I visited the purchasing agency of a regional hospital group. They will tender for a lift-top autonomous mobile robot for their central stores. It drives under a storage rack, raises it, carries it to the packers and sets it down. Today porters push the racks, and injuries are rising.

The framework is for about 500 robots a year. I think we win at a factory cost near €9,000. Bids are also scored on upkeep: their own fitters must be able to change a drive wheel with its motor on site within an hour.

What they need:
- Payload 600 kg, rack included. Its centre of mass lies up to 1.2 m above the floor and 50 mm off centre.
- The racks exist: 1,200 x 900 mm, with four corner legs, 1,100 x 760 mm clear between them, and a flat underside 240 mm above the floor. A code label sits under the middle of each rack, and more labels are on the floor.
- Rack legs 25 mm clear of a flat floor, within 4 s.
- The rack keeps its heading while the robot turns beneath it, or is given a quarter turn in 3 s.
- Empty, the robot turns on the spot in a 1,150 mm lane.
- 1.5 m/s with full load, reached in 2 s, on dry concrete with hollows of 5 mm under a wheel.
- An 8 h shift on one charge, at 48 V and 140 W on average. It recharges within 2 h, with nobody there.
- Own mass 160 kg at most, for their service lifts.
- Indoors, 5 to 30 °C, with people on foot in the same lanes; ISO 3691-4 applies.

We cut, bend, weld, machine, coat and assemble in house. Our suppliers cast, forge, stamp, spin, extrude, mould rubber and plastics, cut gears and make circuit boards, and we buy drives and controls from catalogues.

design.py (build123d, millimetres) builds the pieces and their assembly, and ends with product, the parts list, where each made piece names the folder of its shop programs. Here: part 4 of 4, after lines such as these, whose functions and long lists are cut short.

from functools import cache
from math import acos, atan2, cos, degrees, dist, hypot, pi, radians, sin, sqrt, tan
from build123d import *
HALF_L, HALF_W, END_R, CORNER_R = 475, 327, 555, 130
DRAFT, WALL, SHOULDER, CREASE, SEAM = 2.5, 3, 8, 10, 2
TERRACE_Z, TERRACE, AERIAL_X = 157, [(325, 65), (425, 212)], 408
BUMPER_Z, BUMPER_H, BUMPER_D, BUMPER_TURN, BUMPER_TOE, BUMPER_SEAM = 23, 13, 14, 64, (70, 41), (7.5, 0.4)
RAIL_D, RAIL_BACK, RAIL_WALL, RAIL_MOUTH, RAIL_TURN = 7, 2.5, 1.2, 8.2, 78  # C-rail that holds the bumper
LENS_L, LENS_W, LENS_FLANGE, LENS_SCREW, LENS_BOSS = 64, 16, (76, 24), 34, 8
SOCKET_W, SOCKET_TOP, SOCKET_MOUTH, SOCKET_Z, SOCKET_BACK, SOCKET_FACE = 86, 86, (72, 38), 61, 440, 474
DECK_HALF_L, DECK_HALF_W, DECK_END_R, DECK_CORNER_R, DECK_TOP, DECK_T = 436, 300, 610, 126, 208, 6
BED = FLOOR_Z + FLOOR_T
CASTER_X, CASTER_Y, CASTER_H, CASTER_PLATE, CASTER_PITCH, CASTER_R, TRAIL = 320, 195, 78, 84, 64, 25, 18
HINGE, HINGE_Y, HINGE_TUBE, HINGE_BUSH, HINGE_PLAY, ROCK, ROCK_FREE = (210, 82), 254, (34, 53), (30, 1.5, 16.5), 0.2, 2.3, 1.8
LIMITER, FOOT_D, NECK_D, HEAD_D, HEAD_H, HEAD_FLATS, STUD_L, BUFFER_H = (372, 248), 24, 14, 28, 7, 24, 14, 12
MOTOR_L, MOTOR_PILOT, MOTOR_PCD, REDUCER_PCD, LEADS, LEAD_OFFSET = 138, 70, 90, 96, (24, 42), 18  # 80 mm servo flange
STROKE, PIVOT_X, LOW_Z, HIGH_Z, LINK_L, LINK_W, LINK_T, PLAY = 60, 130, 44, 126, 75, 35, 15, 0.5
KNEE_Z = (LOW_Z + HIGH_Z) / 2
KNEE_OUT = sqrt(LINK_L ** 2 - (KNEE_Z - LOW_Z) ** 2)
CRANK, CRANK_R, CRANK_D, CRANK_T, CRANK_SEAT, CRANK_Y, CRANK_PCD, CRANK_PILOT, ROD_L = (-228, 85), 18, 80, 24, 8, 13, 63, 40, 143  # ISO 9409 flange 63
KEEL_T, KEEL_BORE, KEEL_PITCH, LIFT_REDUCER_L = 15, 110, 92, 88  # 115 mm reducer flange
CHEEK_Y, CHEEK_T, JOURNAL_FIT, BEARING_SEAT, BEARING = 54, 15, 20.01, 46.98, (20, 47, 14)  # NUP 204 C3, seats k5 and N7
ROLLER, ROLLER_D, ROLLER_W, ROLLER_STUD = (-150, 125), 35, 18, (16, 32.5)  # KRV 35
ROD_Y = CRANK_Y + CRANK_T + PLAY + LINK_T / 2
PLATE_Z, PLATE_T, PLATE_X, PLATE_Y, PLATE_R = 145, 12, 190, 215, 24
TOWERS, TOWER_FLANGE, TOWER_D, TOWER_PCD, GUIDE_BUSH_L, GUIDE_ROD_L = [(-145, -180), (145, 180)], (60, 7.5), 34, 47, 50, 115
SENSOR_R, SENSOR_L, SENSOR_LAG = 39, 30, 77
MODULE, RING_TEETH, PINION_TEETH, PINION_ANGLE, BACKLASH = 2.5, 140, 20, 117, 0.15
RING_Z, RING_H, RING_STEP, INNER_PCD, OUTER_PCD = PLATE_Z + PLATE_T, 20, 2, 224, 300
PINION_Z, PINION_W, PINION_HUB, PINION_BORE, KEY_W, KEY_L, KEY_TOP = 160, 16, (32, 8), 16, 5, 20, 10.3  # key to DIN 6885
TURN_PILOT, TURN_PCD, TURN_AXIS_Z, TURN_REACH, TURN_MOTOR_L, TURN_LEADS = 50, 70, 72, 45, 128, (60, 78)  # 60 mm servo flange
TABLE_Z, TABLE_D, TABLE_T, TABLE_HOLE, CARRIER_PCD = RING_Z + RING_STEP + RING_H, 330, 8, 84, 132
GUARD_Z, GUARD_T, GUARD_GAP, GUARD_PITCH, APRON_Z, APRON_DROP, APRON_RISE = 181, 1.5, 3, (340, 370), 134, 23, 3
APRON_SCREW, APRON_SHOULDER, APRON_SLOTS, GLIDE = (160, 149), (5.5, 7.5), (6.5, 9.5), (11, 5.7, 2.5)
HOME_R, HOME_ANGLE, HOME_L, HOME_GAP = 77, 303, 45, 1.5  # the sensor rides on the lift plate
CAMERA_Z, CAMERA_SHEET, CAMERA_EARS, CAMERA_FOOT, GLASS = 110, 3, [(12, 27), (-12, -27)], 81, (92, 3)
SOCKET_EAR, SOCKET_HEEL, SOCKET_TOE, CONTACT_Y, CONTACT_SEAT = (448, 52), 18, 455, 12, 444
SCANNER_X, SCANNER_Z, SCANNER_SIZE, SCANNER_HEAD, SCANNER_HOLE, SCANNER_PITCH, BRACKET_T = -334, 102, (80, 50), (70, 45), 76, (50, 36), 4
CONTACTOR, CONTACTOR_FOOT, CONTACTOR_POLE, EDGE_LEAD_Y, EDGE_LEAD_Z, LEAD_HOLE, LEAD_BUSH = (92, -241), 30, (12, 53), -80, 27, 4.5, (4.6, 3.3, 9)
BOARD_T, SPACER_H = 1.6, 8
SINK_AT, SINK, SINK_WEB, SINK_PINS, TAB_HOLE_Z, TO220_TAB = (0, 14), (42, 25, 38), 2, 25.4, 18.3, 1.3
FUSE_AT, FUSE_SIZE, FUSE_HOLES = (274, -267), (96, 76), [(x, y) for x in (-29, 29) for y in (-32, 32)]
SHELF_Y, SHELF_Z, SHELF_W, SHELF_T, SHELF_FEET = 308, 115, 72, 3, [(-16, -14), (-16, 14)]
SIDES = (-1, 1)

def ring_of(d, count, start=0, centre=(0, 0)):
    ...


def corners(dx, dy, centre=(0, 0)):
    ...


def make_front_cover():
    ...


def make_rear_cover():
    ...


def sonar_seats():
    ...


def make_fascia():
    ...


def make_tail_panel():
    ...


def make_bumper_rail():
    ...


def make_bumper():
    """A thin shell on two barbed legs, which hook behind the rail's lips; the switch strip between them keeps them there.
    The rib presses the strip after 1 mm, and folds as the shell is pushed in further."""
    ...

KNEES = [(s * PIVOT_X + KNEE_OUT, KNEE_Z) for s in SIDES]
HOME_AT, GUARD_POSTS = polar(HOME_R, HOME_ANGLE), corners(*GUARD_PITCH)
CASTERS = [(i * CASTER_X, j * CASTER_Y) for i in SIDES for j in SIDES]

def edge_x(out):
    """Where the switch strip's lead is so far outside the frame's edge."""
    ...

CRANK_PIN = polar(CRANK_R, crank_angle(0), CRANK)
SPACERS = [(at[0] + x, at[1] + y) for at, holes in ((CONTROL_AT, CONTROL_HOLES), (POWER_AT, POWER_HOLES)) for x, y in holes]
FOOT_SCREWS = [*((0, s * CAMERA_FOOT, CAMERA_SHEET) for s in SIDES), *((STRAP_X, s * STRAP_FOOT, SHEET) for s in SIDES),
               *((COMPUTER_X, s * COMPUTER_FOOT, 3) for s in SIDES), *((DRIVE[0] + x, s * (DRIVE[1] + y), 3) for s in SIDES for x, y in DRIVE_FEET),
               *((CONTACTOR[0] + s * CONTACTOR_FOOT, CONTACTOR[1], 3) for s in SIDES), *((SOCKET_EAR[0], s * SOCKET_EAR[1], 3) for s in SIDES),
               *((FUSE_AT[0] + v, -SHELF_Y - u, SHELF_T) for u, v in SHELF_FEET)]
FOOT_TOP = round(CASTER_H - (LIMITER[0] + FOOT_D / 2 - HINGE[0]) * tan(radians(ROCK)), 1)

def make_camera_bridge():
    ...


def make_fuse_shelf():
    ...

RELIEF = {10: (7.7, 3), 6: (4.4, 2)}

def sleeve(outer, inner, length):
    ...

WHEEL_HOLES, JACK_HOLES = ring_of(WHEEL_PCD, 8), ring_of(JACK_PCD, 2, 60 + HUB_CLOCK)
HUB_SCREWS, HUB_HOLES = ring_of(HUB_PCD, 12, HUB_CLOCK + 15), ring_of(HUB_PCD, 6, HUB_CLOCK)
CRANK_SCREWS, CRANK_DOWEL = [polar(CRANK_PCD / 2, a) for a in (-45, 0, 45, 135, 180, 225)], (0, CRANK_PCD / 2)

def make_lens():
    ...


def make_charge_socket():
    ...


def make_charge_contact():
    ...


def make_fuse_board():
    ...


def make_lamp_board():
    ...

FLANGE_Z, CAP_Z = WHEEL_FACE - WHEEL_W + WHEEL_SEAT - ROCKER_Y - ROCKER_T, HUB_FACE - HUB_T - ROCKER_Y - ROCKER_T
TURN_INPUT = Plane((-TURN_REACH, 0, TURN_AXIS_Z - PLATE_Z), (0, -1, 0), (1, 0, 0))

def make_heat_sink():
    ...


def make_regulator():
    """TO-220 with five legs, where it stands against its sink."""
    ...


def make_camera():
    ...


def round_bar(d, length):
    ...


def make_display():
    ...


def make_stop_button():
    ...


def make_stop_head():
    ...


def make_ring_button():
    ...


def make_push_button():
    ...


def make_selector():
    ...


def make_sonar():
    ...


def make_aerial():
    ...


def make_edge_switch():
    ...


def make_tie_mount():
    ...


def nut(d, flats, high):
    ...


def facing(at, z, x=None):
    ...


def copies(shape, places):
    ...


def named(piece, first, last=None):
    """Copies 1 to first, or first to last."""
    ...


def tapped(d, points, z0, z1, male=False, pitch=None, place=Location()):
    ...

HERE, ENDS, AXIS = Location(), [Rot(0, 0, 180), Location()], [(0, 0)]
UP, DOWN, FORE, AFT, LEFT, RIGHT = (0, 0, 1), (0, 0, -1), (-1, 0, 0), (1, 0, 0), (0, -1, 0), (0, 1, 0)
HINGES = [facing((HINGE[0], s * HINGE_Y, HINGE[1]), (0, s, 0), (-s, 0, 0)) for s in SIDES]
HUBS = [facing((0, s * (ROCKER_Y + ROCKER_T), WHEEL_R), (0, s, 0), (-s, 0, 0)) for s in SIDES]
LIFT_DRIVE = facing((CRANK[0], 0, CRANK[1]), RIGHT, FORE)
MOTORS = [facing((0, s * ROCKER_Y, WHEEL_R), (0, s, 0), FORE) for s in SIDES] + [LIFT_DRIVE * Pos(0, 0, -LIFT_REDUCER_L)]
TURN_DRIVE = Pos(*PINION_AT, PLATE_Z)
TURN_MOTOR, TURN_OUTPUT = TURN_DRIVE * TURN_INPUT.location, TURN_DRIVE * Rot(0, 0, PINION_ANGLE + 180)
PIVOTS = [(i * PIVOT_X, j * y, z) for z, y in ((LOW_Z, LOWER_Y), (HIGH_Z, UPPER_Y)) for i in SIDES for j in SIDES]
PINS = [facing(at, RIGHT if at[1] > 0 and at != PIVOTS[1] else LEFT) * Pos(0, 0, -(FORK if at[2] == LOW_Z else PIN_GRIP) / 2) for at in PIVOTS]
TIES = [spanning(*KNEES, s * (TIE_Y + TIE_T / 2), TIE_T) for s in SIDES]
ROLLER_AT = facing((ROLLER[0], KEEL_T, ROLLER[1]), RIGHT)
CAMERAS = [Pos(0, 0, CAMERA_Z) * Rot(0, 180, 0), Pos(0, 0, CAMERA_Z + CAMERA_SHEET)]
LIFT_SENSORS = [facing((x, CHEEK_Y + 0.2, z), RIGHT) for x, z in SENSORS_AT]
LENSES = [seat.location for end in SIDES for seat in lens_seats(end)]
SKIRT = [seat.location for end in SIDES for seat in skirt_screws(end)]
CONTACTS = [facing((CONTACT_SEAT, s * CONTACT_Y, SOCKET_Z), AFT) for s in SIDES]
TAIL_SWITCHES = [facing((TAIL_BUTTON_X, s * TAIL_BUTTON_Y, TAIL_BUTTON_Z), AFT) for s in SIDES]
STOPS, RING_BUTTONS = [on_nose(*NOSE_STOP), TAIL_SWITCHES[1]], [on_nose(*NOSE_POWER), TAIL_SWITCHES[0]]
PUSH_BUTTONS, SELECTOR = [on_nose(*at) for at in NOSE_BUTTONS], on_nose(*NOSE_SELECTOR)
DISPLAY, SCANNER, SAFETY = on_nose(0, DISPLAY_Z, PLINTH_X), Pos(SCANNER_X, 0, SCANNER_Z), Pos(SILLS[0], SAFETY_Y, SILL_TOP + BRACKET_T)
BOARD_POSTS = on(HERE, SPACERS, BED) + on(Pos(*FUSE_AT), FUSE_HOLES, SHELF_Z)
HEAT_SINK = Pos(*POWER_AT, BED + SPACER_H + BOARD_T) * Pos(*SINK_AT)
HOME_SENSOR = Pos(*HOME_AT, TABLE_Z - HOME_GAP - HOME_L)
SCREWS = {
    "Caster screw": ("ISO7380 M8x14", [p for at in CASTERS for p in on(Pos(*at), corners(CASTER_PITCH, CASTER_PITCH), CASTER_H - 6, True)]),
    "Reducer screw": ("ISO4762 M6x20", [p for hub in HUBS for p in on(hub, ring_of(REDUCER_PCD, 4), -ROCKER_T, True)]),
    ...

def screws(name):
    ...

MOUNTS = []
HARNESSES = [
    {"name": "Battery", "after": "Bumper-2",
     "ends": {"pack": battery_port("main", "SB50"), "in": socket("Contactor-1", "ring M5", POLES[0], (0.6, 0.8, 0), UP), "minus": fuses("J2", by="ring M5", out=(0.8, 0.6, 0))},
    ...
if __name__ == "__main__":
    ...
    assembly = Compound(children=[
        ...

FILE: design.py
        HEAT_SINK * make_heat_sink(),  # Heat sink-1
        HEAT_SINK * make_regulator(),  # Regulator-1
        HEAT_SINK * facing((0, SINK_WEB / 2, TAB_HOLE_Z), RIGHT) * nut(3, 5.5, 2.4),  # Sink nut-1
        Pos(FUSE_AT[0], -SHELF_Y, BED) * Rot(0, 0, -90) * make_fuse_shelf(),  # Fuse shelf-1
        Pos(*FUSE_AT, SHELF_Z + SPACER_H) * make_fuse_board(),  # Fuse board-1
        Pos(0, 0, BED) * Rot(0, 0, 90) * make_camera_bridge(),  # Camera bridge-1
        *copies(make_camera(), CAMERAS),  # Camera
        *copies(round_bar(*GLASS), [Pos(0, 0, z) for z in (BED, TABLE_Z - GLASS[1])]),  # Camera glass
        HOME_SENSOR * round_bar(8, HOME_L),  # Home sensor-1
        *copies(nut(8, 13, 4), [Pos(*HOME_AT, RING_Z)] + [at * Pos(0, 0, CHEEK_T - 0.2) for at in LIFT_SENSORS]),  # Sensor nut
        *copies(round_bar(8, SENSOR_L), LIFT_SENSORS),  # Lift sensor
        HERE * make_charge_socket(),  # Charge socket-1
        *copies(make_charge_contact(), CONTACTS),  # Charge contact
        *copies(nut(6, 10, 5.2), [at * Pos(0, 0, SOCKET_BACK - CONTACT_SEAT - z) for z in (5.2, 11.4) for at in CONTACTS]),  # Contact nut
        *copies(make_tie_mount(), [at for _, at in MOUNTS]),  # Tie mount

        HERE * make_front_cover(),  # Front cover-1
        HERE * make_rear_cover(),  # Rear cover-1
        HERE * make_fascia(),  # Fascia-1
        HERE * make_tail_panel(),  # Tail panel-1
        *copies(make_lens(), LENSES),  # Lens
        *copies(make_lamp_board(), [at * Pos(0, 0, -LENS_BOSS - BOARD_T) for at in LENSES]),  # Lamp board
        *copies(make_sonar(), [seat.location for seat in sonar_seats()]),  # Sonar
        DISPLAY * make_display(),  # Display-1
        *copies(make_stop_button(), STOPS),  # Stop button
        *copies(make_stop_head(), STOPS),  # Stop head
        *copies(make_ring_button(), RING_BUTTONS),  # Ring button
        *copies(make_push_button(), PUSH_BUTTONS),  # Push button
        SELECTOR * make_selector(),  # Selector-1
        *copies(nut(16, 19, 3), [at * Pos(0, 0, -WALL - 3) for at in (STOPS[0], RING_BUTTONS[0], *PUSH_BUTTONS, SELECTOR, *TAIL_SWITCHES)]),  # Panel nut
        Pos(AERIAL_X, 0, TERRACE_Z) * make_aerial(),  # Aerial-1
        Pos(AERIAL_X, 0, TERRACE_Z - WALL - 3) * Rot(0, 0, 30) * nut(12, 16, 3),  # Aerial nut-1
        *copies(sleeve(*LEAD_BUSH), [end * facing((edge_x(1.5 - RAIL_D), EDGE_LEAD_Y, EDGE_LEAD_Z), FORE) for end in ENDS]),  # Cable bush
        *copies(make_bumper_rail(), ENDS),  # Bumper rail
        *copies(make_edge_switch(), ENDS),  # Edge switch
        *copies(make_bumper(), ENDS),  # Bumper

        *screws("Caster screw"),  # Caster screw
        *screws("Reducer screw"),  # Reducer screw
        *screws("Motor screw"),  # Motor screw
        *screws("Wheel screw"),  # Wheel screw
        *screws("Hub screw"),  # Hub screw
        *screws("Keel screw"),  # Keel screw
        *screws("Crank screw"),  # Crank screw
        *screws("Tower screw"),  # Tower screw
        *screws("Clevis screw"),  # Clevis screw
        *screws("Post screw"),  # Post screw
        *screws("Rod screw"),  # Rod screw
        *screws("Ring screw"),  # Ring screw
        *screws("Turn screw"),  # Turn screw
        *screws("Turn motor screw"),  # Turn motor screw
        *screws("Pinion screw"),  # Pinion screw
        *screws("Table screw"),  # Table screw
        *screws("Carrier screw"),  # Carrier screw
        *screws("Deck screw"),  # Deck screw
        *screws("Sill screw"),  # Sill screw
        *screws("Keeper screw"),  # Keeper screw
        *screws("Safety screw"),  # Safety screw
        *screws("Scanner screw"),  # Scanner screw
        *screws("Guard screw"),  # Guard screw
        *screws("Rail screw"),  # Rail screw
        *screws("Foot screw"),  # Foot screw
        *screws("Frame screw"),  # Frame screw
        *screws("Terminal screw"),  # Terminal screw
        *screws("Camera screw"),  # Camera screw
        *screws("Board screw"),  # Board screw
        *screws("Sink screw"),  # Sink screw
        *screws("Lamp screw"),  # Lamp screw
        *screws("Roof screw"),  # Roof screw
        *screws("Skirt screw"),  # Skirt screw
    ])

    def made(material, finish, *names):
        return {name: {"folder": name.lower().replace(" ", "_"), "material": material, "finish": finish} for name in names}

    def bought(what, grams, finish="black plastic", material="ABS", threads=(), **more):
        return {"bought": what, "grams": grams, "finish": finish, "material": material, "threads": list(threads), **more}

    def put(what, way=UP, travel=220):
        return {"put": [what] if isinstance(what, str) else what, "from": list(way), "travel": travel}

    def lead(what, *path):
        return {"put": [what] if isinstance(what, str) else what, "path": path}

    def group(name, first, *steps):
        return {"group": name, "steps": [{"put": [first] if isinstance(first, str) else first}, *steps]}

    def hinge(name, parent, at, axis=RIGHT, **more):
        return {"name": name, "type": "hinge", "on": parent, "moves": name, "at": list(at), "axis": axis, **more}

    def behind(place):
        return -Plane(place).z_dir

    def mounts(way, *hosts):
        return [f"Tie mount-{k}" for k, (host, at) in enumerate(MOUNTS, 1) if behind(at).dot(Vector(way)) < -0.9 and host.startswith(hosts)]

    def fit_lamp(k):
        way = behind(LENSES[k - 1])
        return [put(f"Lens-{k}", way, 40), put(f"Lamp board-{k}", way, 40), put(named("Lamp screw", 2 * k - 1, 2 * k), way, 30)]

    def fit_caster(k):
        return [put([f"Caster {part}-{k}" for part in ("plate", "fork", "wheels")], DOWN, 90), put(named("Caster screw", 4 * k - 3, 4 * k), DOWN, 90)]

    STEEL, MILD, ALU, DARK, BLUE = "structural steel S355", "mild steel S235", "aluminium 6061-T6", "#303032 paint", "#1414e6 paint"
    HANDS = [("left", 1, LEFT, RIGHT), ("right", 2, RIGHT, LEFT)]
    QUARTERS = [f"{a} {b}" for a in ("front", "rear") for b in ("left", "right")]
    ARMS, LINK_NAMES = ["front arm", "rear arm"], [f"{q} link" for q in QUARTERS]
    SERVO = "brushless servo motor 48 V 750 W 3000 rpm 2.39 N m, 80 mm flange, with 24 V brake and absolute encoder"
    TURN_SERVO = "brushless servo motor 48 V 400 W 3000 rpm 1.27 N m, 60 mm flange, with 24 V brake and absolute encoder"
    WHEEL_REDUCER = "planetary wheel hub reducer 15:1, 100 N m, 6 kN radial, sealed"
    LIFT_REDUCER = "planetary flange reducer 200:1, 400 N m, 115 mm frame, tapered roller output bearings for 12 kN radial"
    CAM_FOLLOWER = "full-complement cam follower KRV 35, sealed, 23 kN static"
    ROLLER_BEARING = "cylindrical roller bearing NUP 204 C3, 20 x 47 x 14"
    TURN_REDUCER = "right-angle planetary reducer 50:1, 60 mm frame, 40 N m"
    SLEWING_RING = "four-point ball slewing ring 200 x 355 x 22, sealed, 140 teeth module 2.5, two dowel holes"
    CASTER = "twin-wheel swivel castor 50 mm, polyurethane on steel cores, 300 kg"
    STOP = "emergency stop switch, 16 mm, latching, 2 NC, 24 V 3 A"
    ON_FLOOR = [*named("Rim", 2), "Cross beam-1", "Left spine-1", "Right spine-1", *named("Pivot lug", 4), "Front sill-1", "Rear sill-1", *named("Hinge lug", 4),
                *named("Caster bridge", 2), *named("Tail post", 2), *named("Limiter foot", 2), "Battery tray-1"]

    pieces = {
        **made(STEEL, DARK, "Floor plate", "Left spine", "Right spine", "Cross beam", "Front sill", "Rear sill", "Hinge lug", "Pivot lug", "Apron rest", "Tie bar", "Nose post", "Tail post",
               "Limiter foot", "Skirt tab", "Keel", "Bearing cheek", "Keel foot", "Rocker arm", "Hinge tube", "Caster seat"),
        **made(MILD, DARK, "Rim", "Caster bridge", "Battery tray"),
        **made(MILD, "zinc steel", "Side frame", "Battery strap", "Camera bridge", "Scanner bracket", "Fuse shelf"),
        **made("steel C45", "zinc steel", "Upper link", "Tie rod", "Limiter post"),
        **made("alloy steel 42CrMo4", "blackened steel", "Crank", "Crank rod", "Lower link", "Knee shaft", "Thrust post", "Pivot pin", "Hinge pin", "Guide rod", "Pinion"),
        **made("spring steel", "steel", "Rocker spring"),
        **made(ALU, "aluminium", "Clevis", "Guide tower", "Lift plate"),
        **made(ALU, DARK, "Wheel", "Hub disc"),
        **made(ALU, "black paint", "Turntable", "Deck carrier"),
        **made("aluminium 5052-H32", "black paint", "Gear guard", "Guard rim", "Front apron", "Rear apron"),
        **made(ALU, "#78787a paint", "Deck", "Deck boss", "Centre ring"),
        **made("TPU", "#303032 plastic", "Tyre"),
        **made("ABS", BLUE, "Front cover", "Rear cover"),
        **made("ABS", "#222224 plastic", "Fascia", "Tail panel"),
        **made("PC", "#3ce010 plastic", "Lens"),
        **made("aluminium 6063-T6", DARK, "Bumper rail"),
        **made("rubber EPDM", "black rubber", "Bumper"),
        **made("PA6-GF30 V0", "black plastic", "Charge socket"),
        **made("brass C360", "nickel", "Charge contact"),
        **made("FR4", "green plastic", "Control board", "Power board", "Fuse board", "Lamp board"),
        **{name: {"bought": size, "finish": "blackened steel"} for name, (size, _) in SCREWS.items()},
        "Contact nut": {"bought": "ISO4032 M6"}, "Sensor nut": {"bought": "ISO4035 M8x1"}, "Roller nut": {"bought": "ISO4032 M16x1.5"}, "Rod washer": {"bought": "ISO7089 M10"},
        "Sink nut": {"bought": "ISO4032 M3"},
        "Servo": bought(SERVO, 2400, "black paint", "aluminium"),
        "Servo rotor": bought(SERVO, 900, "steel", "steel"),
        "Turn servo": bought(TURN_SERVO, 1350, "black paint", "aluminium"),
        "Turn rotor": bought(TURN_SERVO, 450, "steel", "steel"),
        "Wheel reducer": bought(WHEEL_REDUCER, 1800, "steel", "steel", tapped(6, ring_of(REDUCER_PCD, 4), 0, 13)),
        "Wheel hub": bought(WHEEL_REDUCER, 1400, "blackened steel", "steel", tapped(5, WHEEL_HOLES, FLANGE_Z, 18) + tapped(2.5, HUB_SCREWS, CAP_Z, CAP_Z - 6)),
        "Wheel sun": bought(WHEEL_REDUCER, 130, "steel", "steel"),
        "Lift reducer": bought(LIFT_REDUCER, 4300, "aluminium", "steel", tapped(6, ring_of(MOTOR_PCD, 4, 45), -LIFT_REDUCER_L, 12 - LIFT_REDUCER_L)),
        "Lift flange": bought(LIFT_REDUCER, 1850, "steel", "steel", tapped(6, CRANK_SCREWS, CRANK_Y, CRANK_Y - 12)),
        "Lift sun": bought(LIFT_REDUCER, 130, "steel", "steel"),
        "Turn reducer": bought(TURN_REDUCER, 1500, "aluminium", "steel", tapped(5, ring_of(TURN_PCD, 4, 45), 0, -8) + tapped(5, ring_of(TURN_PCD, 4, 45), 0, 11, place=TURN_INPUT.location)),
        "Turn shaft": bought(TURN_REDUCER, 480, "steel", "steel", tapped(5, AXIS, PINION_Z - PLATE_Z + PINION_W - 0.5, PINION_Z - PLATE_Z + PINION_W - 12.5)),
        "Turn input": bought(TURN_REDUCER, 70, "steel", "steel"),
        "Inner ring": bought(SLEWING_RING, 3200, "steel", "steel"),
        "Geared ring": bought(SLEWING_RING, 6400, "blackened steel", "steel", tapped(8, ring_of(OUTER_PCD, 8), RING_STEP + RING_H, RING_STEP)),
        "Caster plate": bought(CASTER, 410, "zinc steel", "steel"),
        "Caster fork": bought(CASTER, 380, "zinc steel", "steel"),
        "Caster wheels": bought(CASTER, 400, "dark grey plastic", "steel"),
        "Bush": bought("PTFE-lined wrapped bush 20 x 23 x 15, ISO 3547", 12, "bronze", "bronze"),
        "Rod bush": bought("PTFE-lined wrapped bush 30 x 34 x 15, ISO 3547", 23, "bronze", "bronze"),
        "Tie bush": bought("PTFE-lined wrapped bush 25 x 28 x 10, ISO 3547", 10, "bronze", "bronze"),
        "Crank bush": bought("PTFE-lined wrapped bush 60 x 65 x 15, ISO 3547", 56, "bronze", "bronze"),
        "Hinge bush": bought("PTFE-lined flanged wrapped bush 20 x 23 x 16.5, ISO 3547", 17, "bronze", "bronze"),
        "Bearing inner": bought(ROLLER_BEARING, 70, "steel", "steel"),
        "Bearing outer": bought(ROLLER_BEARING, 50, "steel", "steel"),
        "Roller stud": bought(CAM_FOLLOWER, 95, "steel", "steel", tapped(16, AXIS, -14.5, -ROLLER_STUD[1], True, 1.5)),
        "Thrust roller": bought(CAM_FOLLOWER, 75, "steel", "steel"),
        "Crank washer": bought("hardened support washer 20 x 37 x 2", 12, "steel", "steel"),
        "Crank dowel": bought("hardened dowel pin ISO 8734 6 x 16", 3.5, "steel", "steel"),
        "Post dowel": bought("hardened dowel pin ISO 8734 10 x 26", 16, "steel", "steel"),
        "Sill dowel": bought("hardened dowel pin ISO 8734 10 x 20", 12, "steel", "steel"),
        "Dowel": bought("hardened dowel pin ISO 8734 8 x 20", 8, "steel", "steel"),
        "O-ring": bought("O-ring 102 x 1.5", 0.7, "black rubber", "rubber NBR"),
        "Camera glass": bought("toughened glass disc 92 x 3, anti-reflective", 50, "clear", "glass"),
        "Guide bush": bought("PTFE-lined wrapped bush 20 x 23 x 50, ISO 3547", 39, "bronze", "bronze"),
        "Circlip": bought("circlip DIN 471 20 x 1.2", 1.3, "blackened steel", "spring steel", flexible=True),
        "Key": bought("parallel key DIN 6885 A 5 x 5", 2.4, "steel", "steel"),
        "Pinion washer": bought("wide washer 5.3 x 25 x 1.5", 5.5, "zinc steel", "steel"),
        "Apron screw": bought("low-head shoulder screw M4, shoulder 5.5 x 7.5, head 11 x 2, with a hexagon socket", 3.4, "steel", "steel", tapped(4, AXIS, 0, -6, True)),
        "Glide washer": bought("nylon washer 5.7 x 11 x 2.5", 0.2, material="PA6"),
        "Guard spacer": bought("hexagon spacer M4 x 24, male-female", 8, "zinc steel", "steel", tapped(4, AXIS, 0, -8, True) + tapped(4, AXIS, GUARD_Z - RING_Z, GUARD_Z - RING_Z - 8)),
        "Shim": bought("shim rings DIN 988 20 x 28, a pack of about 3 mm, chosen to fill the pin", 7, "steel", "steel"),
        "Buffer": bought("hollow rubber buffer 28 x 13.5 x 12, 80 Shore A", 7, "black rubber", "rubber NBR"),
        "Board spacer": bought("hexagon spacer M3 x 8, male-female", 1.6, "brass", "brass", tapped(3, AXIS, 0, -5, True) + tapped(3, AXIS, SPACER_H, SPACER_H - 6)),
        "Panel nut": bought("panel nut M16 x 1", 2.6, "zinc steel", "steel", tapped(16, AXIS, 0, 3, pitch=1)),
        "Aerial nut": bought("panel nut M12 x 1", 2.5, "zinc steel", "steel", tapped(12, AXIS, 0, 3, pitch=1)),
        "Cable bush": bought("nylon grommet sleeve 4.6 x 3.3 x 9", 0.1, material="PA6"),
        "Tie mount": bought("self-adhesive cable tie mount 16 x 16", 0.6, material="PA6"),
        "Battery": bought("LiFePO4 battery pack 48 V 24 Ah in a steel case, with BMS protection and cut-off switch, thermistor, 60 A fuse, fused auxiliary output, switched charge port and CAN", 12000, "grey paint", "steel"),
        "Servo drive": bought("dual servo drive 48 V, 2 x 20 A, 60 A peak, CANopen, STO, quick-stop input, HTL encoder output, 24 V brake outputs", 850, "aluminium", "aluminium"),
        "Computer": bought("navigation computer 48 V 15 W with inertial unit, Wi-Fi radio, speaker, sensor input and CAN", 700, "dark grey paint", "aluminium"),
        "Contactor": bought("DC contactor 48 V 100 A with mirror contact, coil 24 V 4 W", 190, threads=tapped(5, ring_of(2 * CONTACTOR_POLE[0], 2), CONTACTOR_POLE[1], CONTACTOR_POLE[1] - 10)),
        "Safety controller": bought("programmable two-channel safety controller 24 V 3 W, PL d, with speed monitor for two encoders: stop, two 8k2 edge, OSSD and mode inputs, "
                                    "monitored and automatic reset, four field outputs, one instant and two delayed outputs, CAN", 180, "yellow plastic"),
        "Regulator": bought("step-down regulator chip LM2576HVT-ADJ, TO-220-5, on thermal paste", 2, material="copper"),
        "Heat sink": bought("extruded heat sink 42 x 25 x 38 for TO-220, 6.5 K/W, with solder pins", 31, "black paint", "aluminium"),
        "Camera": bought("code-reading USB camera 5 V 2.5 W with ring light", 110, "black paint", "aluminium"),
        "Home sensor": bought("inductive sensor M8 x 1, flush, 3 mm on any metal, 24 V, PNP", 16, "steel", "steel", tapped(8, AXIS, 0, HOME_L, True, 1)),
        "Lift sensor": bought("short inductive sensor M8 x 1, flush, 3 mm on steel, 24 V, PNP", 12, "steel", "steel", tapped(8, AXIS, 0, SENSOR_L, True, 1)),
        "Display": bought("snap-in touch display 4 inch, 5 V 2 W, serial", 190, "#3a3a3c plastic"),
        "Scanner": bought("safety laser scanner 80 x 80 x 95, type 3, PL d, 24 V 6 W, protective field 5 m, field sets on four inputs, two OSSD outputs with automatic restart, RS-485", 800,
                          threads=tapped(4, corners(*SCANNER_PITCH), 0, 8)),
        "Sonar": bought("twin ultrasonic range sensor 5 V", 18, "#2c2c2e plastic"),
        "Stop button": bought(STOP, 14, threads=tapped(16, AXIS, 0, -12, True, 1)),
        "Stop head": bought(STOP, 6, "#1e1ef0 plastic"),
        "Ring button": bought("push button switch 16 mm with white ring, 24 V 1 A", 12, "white plastic", threads=tapped(16, AXIS, 0, -12, True, 1)),
        "Push button": bought("push button switch 16 mm, 24 V 1 A", 10, threads=tapped(16, AXIS, 0, -12, True, 1)),
        "Selector": bought("selector switch 16 mm, 24 V 1 A", 14, threads=tapped(16, AXIS, 0, -12, True, 1)),
        "Aerial": bought("Wi-Fi puck antenna with M12 stud and coax lead", 35, "#4646d2 plastic", threads=tapped(12, AXIS, 0, -13, True, 1)),
        "Edge switch": bought("self-adhesive ribbon switch 5 x 2.5, 24 V, with 8k2 end resistor", 16, material="PVC"),
    }
    pieces["Limiter post"]["threads"] = tapped(10, AXIS, -RELIEF[10][1], -STUD_L, True)
    pieces["Limiter foot"]["threads"] = tapped(10, AXIS, FOOT_TOP - BED, FOOT_TOP - BED - 20)

    order = [
        # Main frame: welded, then coated
        {"put": ["Floor plate-1"]}, *(put(name) for name in ON_FLOOR), put(named("Nose post", 2)), put(named("Apron rest", 2)), put(named("Tie bar", 2)), put(named("Skirt tab", 6)),
        *fit_caster(1), *fit_caster(2), put(mounts(UP, "Floor", "Cross beam")), put("Camera glass-1"), put(named("Sill dowel", 2)), put(named("Rocker spring", 2)),
        # Each rocker goes in, and comes out for service, complete with its drive unit
        *(step for hand, k, out, inward in HANDS for step in (
            group(f"{hand} rocker", f"Rocker arm-{k}", put(f"Hinge tube-{k}", inward, 40), put(f"Caster seat-{k}", inward, 80), *fit_caster(2 + k),
                  put(f"Hinge bush-{2 * k - 1}", inward, 30), put(f"Hinge bush-{2 * k}", out, 30),
                  put([f"Wheel {part}-{k}" for part in ("reducer", "hub", "sun")], out, 40), put(named("Reducer screw", 4 * k - 3, 4 * k), inward, 40),
                  put([f"Servo-{k}", f"Servo rotor-{k}"], inward, 60), put(named("Motor screw", 4 * k - 3, 4 * k), inward, 160)),
            put(f"@{hand} rocker"), put(f"Hinge pin-{k}", out, 100), put(f"Keeper screw-{k}", out, 60),
            group(f"{hand} limiter", f"Limiter post-{k}", put(f"Buffer-{k}", DOWN, 60)), put(f"@{hand} limiter"))),
        *(step for hand, k, out, _ in HANDS for step in (
            group(f"{hand} wheel", f"Wheel-{k}", {"put": [f"Tyre-{k}"], "in_place": "poured"}), put(f"@{hand} wheel", out, 60), put(named("Wheel screw", 8 * k - 7, 8 * k), out, 50),
            put(f"Hub disc-{k}", out, 30), put(named("Hub screw", 12 * k - 11, 12 * k), out, 30))),
        # Knee linkage and its drive
        *(group(f"lower link {k}", f"Lower link-{k}", put(f"Bush-{k}", LEFT, 30)) for k in range(1, 5)),
        *(group(f"upper link {k}", f"Upper link-{k}", put(named("Bush", 2 * k + 3, 2 * k + 4), LEFT, 30)) for k in range(1, 5)),
        *(group(f"tie rod {k}", f"Tie rod-{k}", put(named("Tie bush", 2 * k - 1, 2 * k), LEFT, 30)) for k in (1, 2)),
        group("crank rod", "Crank rod-1", put(["Crank bush-1", "Rod bush-1"], LEFT, 30)),
        *(group(f"hanger {k}", f"Clevis-{k}", put(f"@upper link {k}", DOWN, 60), put(f"Pivot pin-{4 + k}", behind(pin), 50), put(f"Circlip-{4 + k}", -behind(pin), 20)) for k, pin in enumerate(PINS[4:], 1)),
        group("linkage", "@tie rod 1", put(named("Knee shaft", 2), RIGHT, 60), put("@crank rod", RIGHT, 130), put("@tie rod 2", RIGHT, 60),
              *(put(f"@lower link {k}", LEFT if k % 2 else RIGHT, 50) for k in range(1, 5))),
        group("lift drive", ["Lift reducer-1", "Lift flange-1", "Lift sun-1"], put(["Servo-3", "Servo rotor-3"], LEFT, 60), put(named("Motor screw", 9, 12), LEFT, 160),
              put("Crank dowel-1", RIGHT, 20), put("Crank-1", RIGHT, 20), put(named("Crank screw", 6), RIGHT, 60)),
        # The lift unit is built on the bench, and lowered on to its two dowels
        group("lift unit", "Keel-1", put(named("Keel foot", 2), DOWN, 40), put("Bearing cheek-1"), put(["Roller stud-1", "Thrust roller-1"], RIGHT, 80), put("Roller nut-1", LEFT, 40),
              put("@linkage"), put("@lift drive", LEFT, 160), put(named("Keel screw", 4), LEFT, 240),
              put("Crank washer-1", RIGHT, 40), put(["Bearing inner-1", "Bearing outer-1"], RIGHT, 40), put("Circlip-13", RIGHT, 20),
              put(named("Lift sensor", 2), RIGHT, 20), put(named("Sensor nut", 2, 3), RIGHT, 20)),
        put("@lift unit"), put(named("Sill screw", 4)),
        *(lead(f"{name}-{k}", (0, s * travel, 0), (0, 0, 160)) for k, s in enumerate((-1, -1, -1, 1), 1) for name, travel in (("Pivot pin", -56), ("Shim", 9), ("Circlip", 9))),
        # Sensors and electrics
        group("cameras", "Camera bridge-1", put("Camera-1", DOWN, 100), put(named("Camera screw", 2), DOWN, 100), put("Camera-2"), put(named("Camera screw", 3, 4))),
        group("scanner", "Scanner bracket-1", put("Scanner-1"), put(named("Scanner screw", 4), DOWN, 100)),
        group("regulator", "Heat sink-1", put("Regulator-1", LEFT, 30), put("Sink screw-1", LEFT, 30), put("Sink nut-1", RIGHT, 30)), group("power board", "Power board-1", put("@regulator")),
        put(named("Board spacer", len(SPACERS))), put("Control board-1"), put("@power board"), put(named("Board screw", len(SPACERS))), lead("Fuse shelf-1", (0, 0, 40), (0, -100, 0)),
        put("@scanner"), put("Safety controller-1"), put(named("Safety screw", 2)),
        put("@cameras"), put("Computer-1"), put(named("Servo drive", 2)), lead("Contactor-1", (0, -4.5, 0), (0, 0, 200)), put("Battery-1"), put("Battery strap-1"),
        group("socket", "Charge socket-1", put(named("Charge contact", 2), AFT, 60), put(named("Contact nut", 2), FORE, 30), put(named("Contact nut", 3, 4), FORE, 30)),
        put("@socket"), put(named("Foot screw", len(FOOT_SCREWS))), put(named("Terminal screw", 2)),
        put(named("Board spacer", len(SPACERS) + 1, len(BOARD_POSTS))), put("Fuse board-1"), put(named("Board screw", len(SPACERS) + 1, len(BOARD_POSTS))),
        # Upper links, guides and bumpers
        *(step for k, s in enumerate(SIDES * 2, 1) for step in (lead(f"@hanger {k}", (0, s * 22, 0), (0, 0, 160)), lead(f"Circlip-{8 + k}", (0, s * 10, 0), (40, 0, 160)))),
        *(step for k in (1, 2) for step in (group(f"tower {k}", f"Guide tower-{k}", put(f"Guide bush-{k}", UP, 60)), put(f"@tower {k}"))), put(named("Tower screw", 8)),

        *(lead(mounts(way, "Apron rest", "Tie bar", "Caster", "Servo"), Vector(way) * 5, (0, 0, 200)) for way in (UP, LEFT, RIGHT)), put(named("Side frame", 2)), put(named("Frame screw", 4)),
        lead(mounts(LEFT, "Side frame"), (0, -3, 0), (100, 0, 0), (0, 0, 100)),
        *(step for k, way in ((1, FORE), (2, AFT)) for step in (put(f"Cable bush-{k}", way), put(f"Bumper rail-{k}", way))),
        *(put(f"Rail screw-{k}", -behind(at), 30) for k, at in enumerate(SCREWS["Rail screw"][1], 1)),
        *(step for k, way in ((1, FORE), (2, AFT)) for step in (put(f"Edge switch-{k}", way), put(f"Bumper-{k}", way))),
        # Lift plate with the turntable
        group("turn drive", ["Turn reducer-1", "Turn shaft-1", "Turn input-1"], put(["Turn servo-1", "Turn rotor-1"], FORE, 50), put(named("Turn motor screw", 4), FORE, 150),
              put("Key-1", Plane(TURN_OUTPUT).x_dir, 50)),
        group("lift plate", "Lift plate-1", put("Thrust post-1", DOWN, 20), put("Post dowel-1"), put(named("Post screw", 2)),
              put(named("Guide rod", 2), DOWN, 20), put(named("Rod washer", 2)), put(named("Rod screw", 2)), put("@turn drive", DOWN, 160), put(named("Turn screw", 4)),
              put("Home sensor-1", DOWN, 50), put("Sensor nut-1"), put(named("Guard spacer", 4))),
        group("slewing ring", ["Inner ring-1", "Geared ring-1"], put(named("Dowel", 2), DOWN, 30)),
        # The clevises stand on setting blocks while the plate is screwed to them. The rods float in their holes, and are tightened once the post leans on its roller.
        put("@lift plate"), put(named("Clevis screw", 8)), put("@slewing ring"), put(named("Ring screw", 8)), put("Pinion-1"), put("Pinion washer-1"), put("Pinion screw-1"),
        group("table", "Turntable-1", put(named("Dowel", 3, 4)), put("Camera glass-2", DOWN, 20)), put("@table"), put(named("Table screw", 8)),
        group("aprons", "Front apron-1", put("Rear apron-1", AFT, 20)), group("guard", "Gear guard-1", put("Guard rim-1", DOWN, 60), put("Guard rim-2", DOWN, 60)),
        put("@aprons"), put(named("Glide washer", 2)), put(named("Glide washer", 3, 4), AFT, 20), put(named("Apron screw", 2), FORE, 20), put(named("Apron screw", 3, 4), AFT, 20),
        put("@guard"), put(named("Guard screw", 4)),
        # Covers with their panels
        group("fascia", "Fascia-1", put(named("Sonar", 2), AFT, 40), *fit_lamp(1), *fit_lamp(2),
              put("Display-1", FORE, 50), put(["Stop button-1", "Stop head-1"], FORE, 60), put(["Ring button-1", *named("Push button", 2), "Selector-1"], FORE, 60), put(named("Panel nut", 5), AFT, 120)),
        group("tail panel", "Tail panel-1", put(["Stop button-2", "Stop head-2"], AFT, 60), put("Ring button-2", AFT, 60), put(named("Panel nut", 6, 7), FORE, 60), *fit_lamp(3), *fit_lamp(4)),
        group("front cover", "Front cover-1", put("@fascia", FORE, 160)),
        group("rear cover", "Rear cover-1", put("@tail panel", AFT, 80), put(mounts(DOWN, "Rear cover"), DOWN), put("Aerial-1"), put("Aerial nut-1", DOWN, 150)),
        # The rear cover slides on and off under the deck. Its two leads are plugged beside the right side frame while it stands 200 mm aft.
        put("@front cover"), lead("@rear cover", (0, 0, 4), (110, 0, 0), (0, 0, 13), (400, 0, 0)),
        put(named("Roof screw", 8)), *(put(f"Skirt screw-{k}", -behind(at), 30) for k, at in enumerate(SKIRT, 1)),
        # Deck
        group("deck", "Deck-1", put(named("Deck boss", 8), DOWN, 20), put("Deck carrier-1", DOWN, 40), put(named("Deck screw", 8), DOWN, 30)),
        put("@deck"), put(named("Carrier screw", 8)), group("centre ring", "Centre ring-1", put("O-ring-1", DOWN, 20)), put("@centre ring"),
    ]

    product = {
        "name": "Lift-top autonomous mobile robot",
        "yearly": 500,
        "pieces": pieces,
        "bodies": {
            "frame": ["Floor plate-1"],
            **{f"{hand} rocker": [*(f"{name}-{k}" for name in ("Rocker arm", "Hinge tube", "Caster seat", "Wheel reducer", "Servo")), *named("Hinge bush", 2 * k - 1, 2 * k), f"Caster plate-{2 + k}",
                                  *named("Caster screw", 4 * k + 5, 4 * k + 8), *named("Reducer screw", 4 * k - 3, 4 * k), *named("Motor screw", 4 * k - 3, 4 * k)] for hand, k, *_ in HANDS},
            **{f"{hand} wheel": [f"Wheel hub-{k}", f"Wheel-{k}", f"Tyre-{k}", f"Hub disc-{k}", *named("Wheel screw", 8 * k - 7, 8 * k), *named("Hub screw", 12 * k - 11, 12 * k)] for hand, k, *_ in HANDS},
            **{f"{hand} rotor": [f"Servo rotor-{k}", f"Wheel sun-{k}"] for hand, k, *_ in HANDS},
            **{f"{q} swivel": [f"Caster fork-{k}"] for k, q in enumerate(QUARTERS, 1)},
            **{f"{q} caster": [f"Caster wheels-{k}"] for k, q in enumerate(QUARTERS, 1)},
            "lift": ["Lift plate-1", *named("Clevis", 4), *named("Clevis screw", 8), *named("Pivot pin", 5, 8), *named("Circlip", 5, 8), *named("Guide rod", 2), *named("Rod screw", 2),
                     "Inner ring-1", *named("Ring screw", 8), "Turn reducer-1", *named("Turn screw", 4), "Turn servo-1", *named("Turn motor screw", 4),
                     *named("Rod washer", 2), *named("Dowel", 2), "Gear guard-1", *named("Guard rim", 2), *named("Guard screw", 4), "Thrust post-1", "Post dowel-1", *named("Post screw", 2),
                     *named("Guard spacer", 4), *named("Apron screw", 4), *named("Glide washer", 4), "Home sensor-1", "Sensor nut-1"],
            "aprons": ["Front apron-1", "Rear apron-1"],
            "thrust roller": ["Thrust roller-1"],
            "crank": ["Lift flange-1", "Crank-1", "Crank dowel-1", *named("Crank screw", 6), "Crank washer-1", "Bearing inner-1", "Circlip-13"],
            "lift rotor": ["Servo rotor-3", "Lift sun-1"],
            "crank rod": ["Crank rod-1", "Crank bush-1", "Rod bush-1"],
            **{name: [f"Upper link-{k}", *named("Bush", 2 * k + 3, 2 * k + 4)] for k, name in enumerate(LINK_NAMES, 1)},
            **{name: [f"Knee shaft-{k}", *named("Lower link", 2 * k - 1, 2 * k), *named("Bush", 2 * k - 1, 2 * k), *named("Circlip", 2 * k + 7, 2 * k + 8)] for k, name in enumerate(ARMS, 1)},
            **{f"{hand} tie": [f"Tie rod-{k}", *named("Tie bush", 2 * k - 1, 2 * k)] for hand, k, *_ in HANDS},
            "turntable": ["Geared ring-1", "Turntable-1", "Camera glass-2", *named("Table screw", 8), "Deck carrier-1", *named("Carrier screw", 8), "Deck-1", *named("Deck boss", 8), *named("Deck screw", 8),
                          *named("Dowel", 3, 4), "Centre ring-1", "O-ring-1"],
            "pinion": ["Turn shaft-1", "Key-1", "Pinion-1", "Pinion washer-1", "Pinion screw-1"],
            "turn rotor": ["Turn rotor-1", "Turn input-1"],
        },
        "joins": [
            # MIG fillet welds
            *([name, "Floor plate-1", "weld"] for name in ON_FLOOR),
            *([name, f"{hand} spine-1", "weld"] for name in ("Cross beam-1", "Front sill-1", "Rear sill-1") for hand in ("Left", "Right")),
            *([foot, wall, "weld"] for foot in named("Keel foot", 2) for wall in ("Keel-1", "Bearing cheek-1")),
            *([name, "Cross beam-1", "weld"] for name in named("Hinge lug", 4) + named("Apron rest", 2)), ["Tie bar-1", "Hinge lug-1", "weld"], ["Tie bar-2", "Hinge lug-3", "weld"],
            *([f"Skirt tab-{k}", f"Rim-{1 + (k > 4)}", "weld"] for k in range(1, 7)),
            *([a, b, "weld"] for hand, k, *_ in HANDS for a, b in ((f"Nose post-{k}", f"Caster bridge-{k}"), (f"Caster bridge-{k}", f"{hand.title()} spine-1"),
                                                                 (f"Rocker arm-{k}", f"Hinge tube-{k}"), (f"Caster seat-{k}", f"Rocker arm-{k}"), (f"Caster seat-{k}", f"Hinge tube-{k}"))),
            # TIG welds, ground flush on the aprons; the deck lies on its carrier, and the bosses only hold it down
            *(["Deck-1", name, "weld"] for name in named("Deck boss", 8)), *(["Gear guard-1", name, "weld"] for name in named("Guard rim", 2)), ["Front apron-1", "Rear apron-1", "weld"],
            # Press fits, bonds and clips
            *([bush, link, "press"] for bush, link in zip(named("Bush", 12), named("Lower link", 4) + sorted(named("Upper link", 4) * 2))),
            *([f"Tie bush-{k}", f"Tie rod-{(k + 1) // 2}", "press"] for k in range(1, 5)),
            ["Bearing inner-1", "Crank-1", "press"], ["Bearing outer-1", "Bearing cheek-1", "press"], ["Post dowel-1", "Thrust post-1", "press"],
            ["Regulator-1", "Power board-1", "solder"], ["Heat sink-1", "Power board-1", "solder"], ["Camera glass-1", "Floor plate-1", "glue"], ["Camera glass-2", "Turntable-1", "glue"],
            ["Crank bush-1", "Crank rod-1", "press"], ["Rod bush-1", "Crank rod-1", "press"], ["O-ring-1", "Centre ring-1", "press"], ["O-ring-1", "Deck carrier-1", "press"],
            *([pin, plate, "press"] for pin, plate in zip(named("Sill dowel", 2) + named("Dowel", 4), ["Front sill-1", "Rear sill-1", *["Inner ring-1"] * 2, *["Turntable-1"] * 2])),
            *([f"Hinge bush-{k}", f"Hinge tube-{(k + 1) // 2}", "press"] for k in range(1, 5)),
            *([pin, cheek, "press"] for pin, cheek in zip(named("Pivot pin", 8), ["Pivot lug-1", "Right spine-1", *named("Pivot lug", 3, 4), *named("Clevis", 4)])),
            *([f"Knee shaft-{(k + 1) // 2}", f"Lower link-{k}", "press"] for k in range(1, 5)),
            *(join for k in (1, 2) for join in (
                [f"Guide bush-{k}", f"Guide tower-{k}", "press"], [f"Tyre-{k}", f"Wheel-{k}", "overmould"], [f"Buffer-{k}", f"Limiter post-{k}", "press"],
                [f"Cable bush-{k}", f"Rim-{k}", "press"], [f"Edge switch-{k}", f"Bumper rail-{k}", "glue"], [f"Bumper-{k}", f"Bumper rail-{k}", "snap"], [f"Sonar-{k}", "Fascia-1", "glue"])),
            *([clip, pin, "snap"] for clip, pin in zip(named("Circlip", 13), [*named("Pivot pin", 8), *sorted(named("Knee shaft", 2) * 2), "Crank-1"])),
            ["Fascia-1", "Front cover-1", "glue"], ["Tail panel-1", "Rear cover-1", "glue"], ["Display-1", "Fascia-1", "snap"],
            *([f"Lens-{k}", "Fascia-1" if k < 3 else "Tail panel-1", "glue"] for k in range(1, 5)),
            *([f"Tie mount-{k}", host, "glue"] for k, (host, _) in enumerate(MOUNTS, 1)),
        ],
        "joints": [
            # The rockers follow the floor; the tail would touch it 2 degrees beyond their limiters
            *(hinge(f"{hand} rocker", "frame", at.position, range=[-ROCK, ROCK]) for (hand, *_), at in zip(HANDS, HINGES)),
            *(hinge(f"{hand} {part}", f"{hand} rocker", hub.position) for (hand, *_), hub in zip(HANDS, HUBS) for part in ("wheel", "rotor")),
            *(hinge(f"{q} swivel", "frame" if x < 0 else f"{HANDS[y > 0][0]} rocker", (x, y, CASTER_H - 12), UP) for q, (x, y) in zip(QUARTERS, CASTERS)),
            *(hinge(f"{q} caster", f"{q} swivel", (x + TRAIL, y, CASTER_R)) for q, (x, y) in zip(QUARTERS, CASTERS)),
            {"name": "lift", "type": "slide", "on": "frame", "moves": "lift", "at": [*TOWERS[0], PLATE_Z], "axis": UP, "range": [0, STROKE]},
            {"name": "aprons", "type": "slide", "on": "lift", "moves": "aprons", "at": [0, 0, APRON_SCREW[1]], "axis": UP, "range": [-APRON_DROP, APRON_RISE]},
            hinge("crank", "frame", LIFT_DRIVE.position), hinge("lift rotor", "frame", MOTORS[2].position),
            hinge("crank rod", "crank", (CRANK_PIN[0], ROD_Y, CRANK_PIN[1])),
            *(hinge(name, "frame", (s * PIVOT_X, 0, LOW_Z)) for name, s in zip(ARMS, SIDES)),
            *(hinge(name, "lift", at) for name, at in zip(LINK_NAMES, PIVOTS[4:])),
            *(hinge(f"{hand} tie", ARMS[0], tie.position) for (hand, *_), tie in zip(HANDS, TIES)),
            hinge("thrust roller", "frame", ROLLER_AT.position),
            hinge("turntable", "lift", (0, 0, RING_Z + RING_H / 2), UP),
            hinge("pinion", "lift", TURN_DRIVE.position, UP), hinge("turn rotor", "lift", TURN_MOTOR.position, AFT),
        ],
        "loops": [*({"between": [name, ARMS[x > 0]], "at": [x + KNEE_OUT, y, KNEE_Z], "axis": RIGHT} for name, (x, y, _) in zip(LINK_NAMES, PIVOTS[4:])),
                  *({"between": [f"{hand} tie", ARMS[1]], "at": [KNEES[1][0], tie.position.Y, KNEE_Z], "axis": RIGHT} for (hand, *_), tie in zip(HANDS, TIES)),
                  {"between": ["crank rod", ARMS[0]], "at": [KNEES[0][0], ROD_Y, KNEE_Z], "axis": RIGHT}],
        "couples": [
            *({"follows": f"{hand} rotor", "drive": f"{hand} wheel", "ratio": -15, "between": [f"Wheel sun-{k}", f"Wheel hub-{k}"], "unit": True} for hand, k, *_ in HANDS),
            {"follows": "lift rotor", "drive": "crank", "ratio": 200, "between": ["Lift sun-1", "Lift flange-1"], "unit": True},
            {"follows": "thrust roller", "drive": "lift", "between": ["Thrust roller-1", "Thrust post-1"], "friction": True},
            {"follows": "pinion", "drive": "turntable", "ratio": -RING_TEETH / PINION_TEETH, "between": ["Pinion-1", "Geared ring-1"]},
            {"follows": "turn rotor", "drive": "pinion", "ratio": 50, "between": ["Turn input-1", "Turn shaft-1"], "unit": True},
        ],
        "followers": [{"joint": "aprons", "between": ["Rear apron-1", "Apron rest-1"], "toward": -1}],
        "stops": [*({"joint": f"{hand} rocker", "at": at, "between": [f"Caster seat-{k}", f"{part}-{k}"]} for hand, k, *_ in HANDS for at, part in ((ROCK, "Limiter foot"), (-ROCK, "Buffer"))),
                  {"joint": "aprons", "at": -APRON_DROP, "between": ["Front apron-1", "Apron screw-1"]}, {"joint": "aprons", "at": APRON_RISE, "between": ["Front apron-1", "Gear guard-1"]}],
        "bends": [[f"Buffer-{k}", f"Caster seat-{k}"] for k in (1, 2)],
        "springs": [{"copy": f"Rocker spring-{k}", "from": ["frame", [LIMITER[0], s * LIMITER[1], BED]], "to": [f"{hand} rocker", [LIMITER[0], s * LIMITER[1], CASTER_H]]}
                    for (hand, k, *_), s in zip(HANDS, SIDES)],
        "rolls": {"along": FORE, "wheels": [*([f"{hand} wheel", f"Tyre-{k}"] for hand, k, *_ in HANDS), *([f"{q} caster", f"Caster wheels-{k}"] for k, q in enumerate(QUARTERS, 1))]},
        "drives": [
            # 2.39 N m x 15 x 0.94; 200 rpm give 1.68 m/s
            *({"joint": f"{hand} wheel", "by": [f"Servo-{k}", f"Servo rotor-{k}"], "rated": 33, "peak": 100, "speed": 1200, "brake": True} for hand, k, *_ in HANDS),
            # The reducer's 400 N m over the crank's longest lever of 32 mm a radian, less 23% for the bushes' friction, give 9.6 kN
            {"joint": "lift", "by": ["Servo-3", "Servo rotor-3"], "rated": 8500, "peak": 13500, "speed": 20, "brake": True},
            # The reducer's 40 N m x 7 x 0.95
            {"joint": "turntable", "by": ["Turn servo-1", "Turn rotor-1"], "rated": 260, "peak": 420, "speed": 45, "brake": True},
        ],
        "tools": [{"on": "Deck-1", "at": [0, 0, DECK_TOP], "payload_kg": 600}],
        "carries": [{"on": ["Deck-1"], "newtons": 5890}],
        "harnesses": HARNESSES,
        "order": order,
        "show": [{"light": True, "seconds": 0.3}, {"move": {"roll": 500}, "seconds": 1.4}, {"move": {"lift": STROKE}, "seconds": 1.5}, {"move": {"turntable": 90}, "seconds": 2},
                 {"move": {"roll": 0}, "seconds": 1.4}, {"move": {"lift": 0}, "seconds": 1.2}],
        "spec": {"grams": 135000, "size": [2 * (HALF_L + BUMPER_D), 685, DECK_TOP], "volts": 48, "watts": 140, "run_hours": 8},
    }
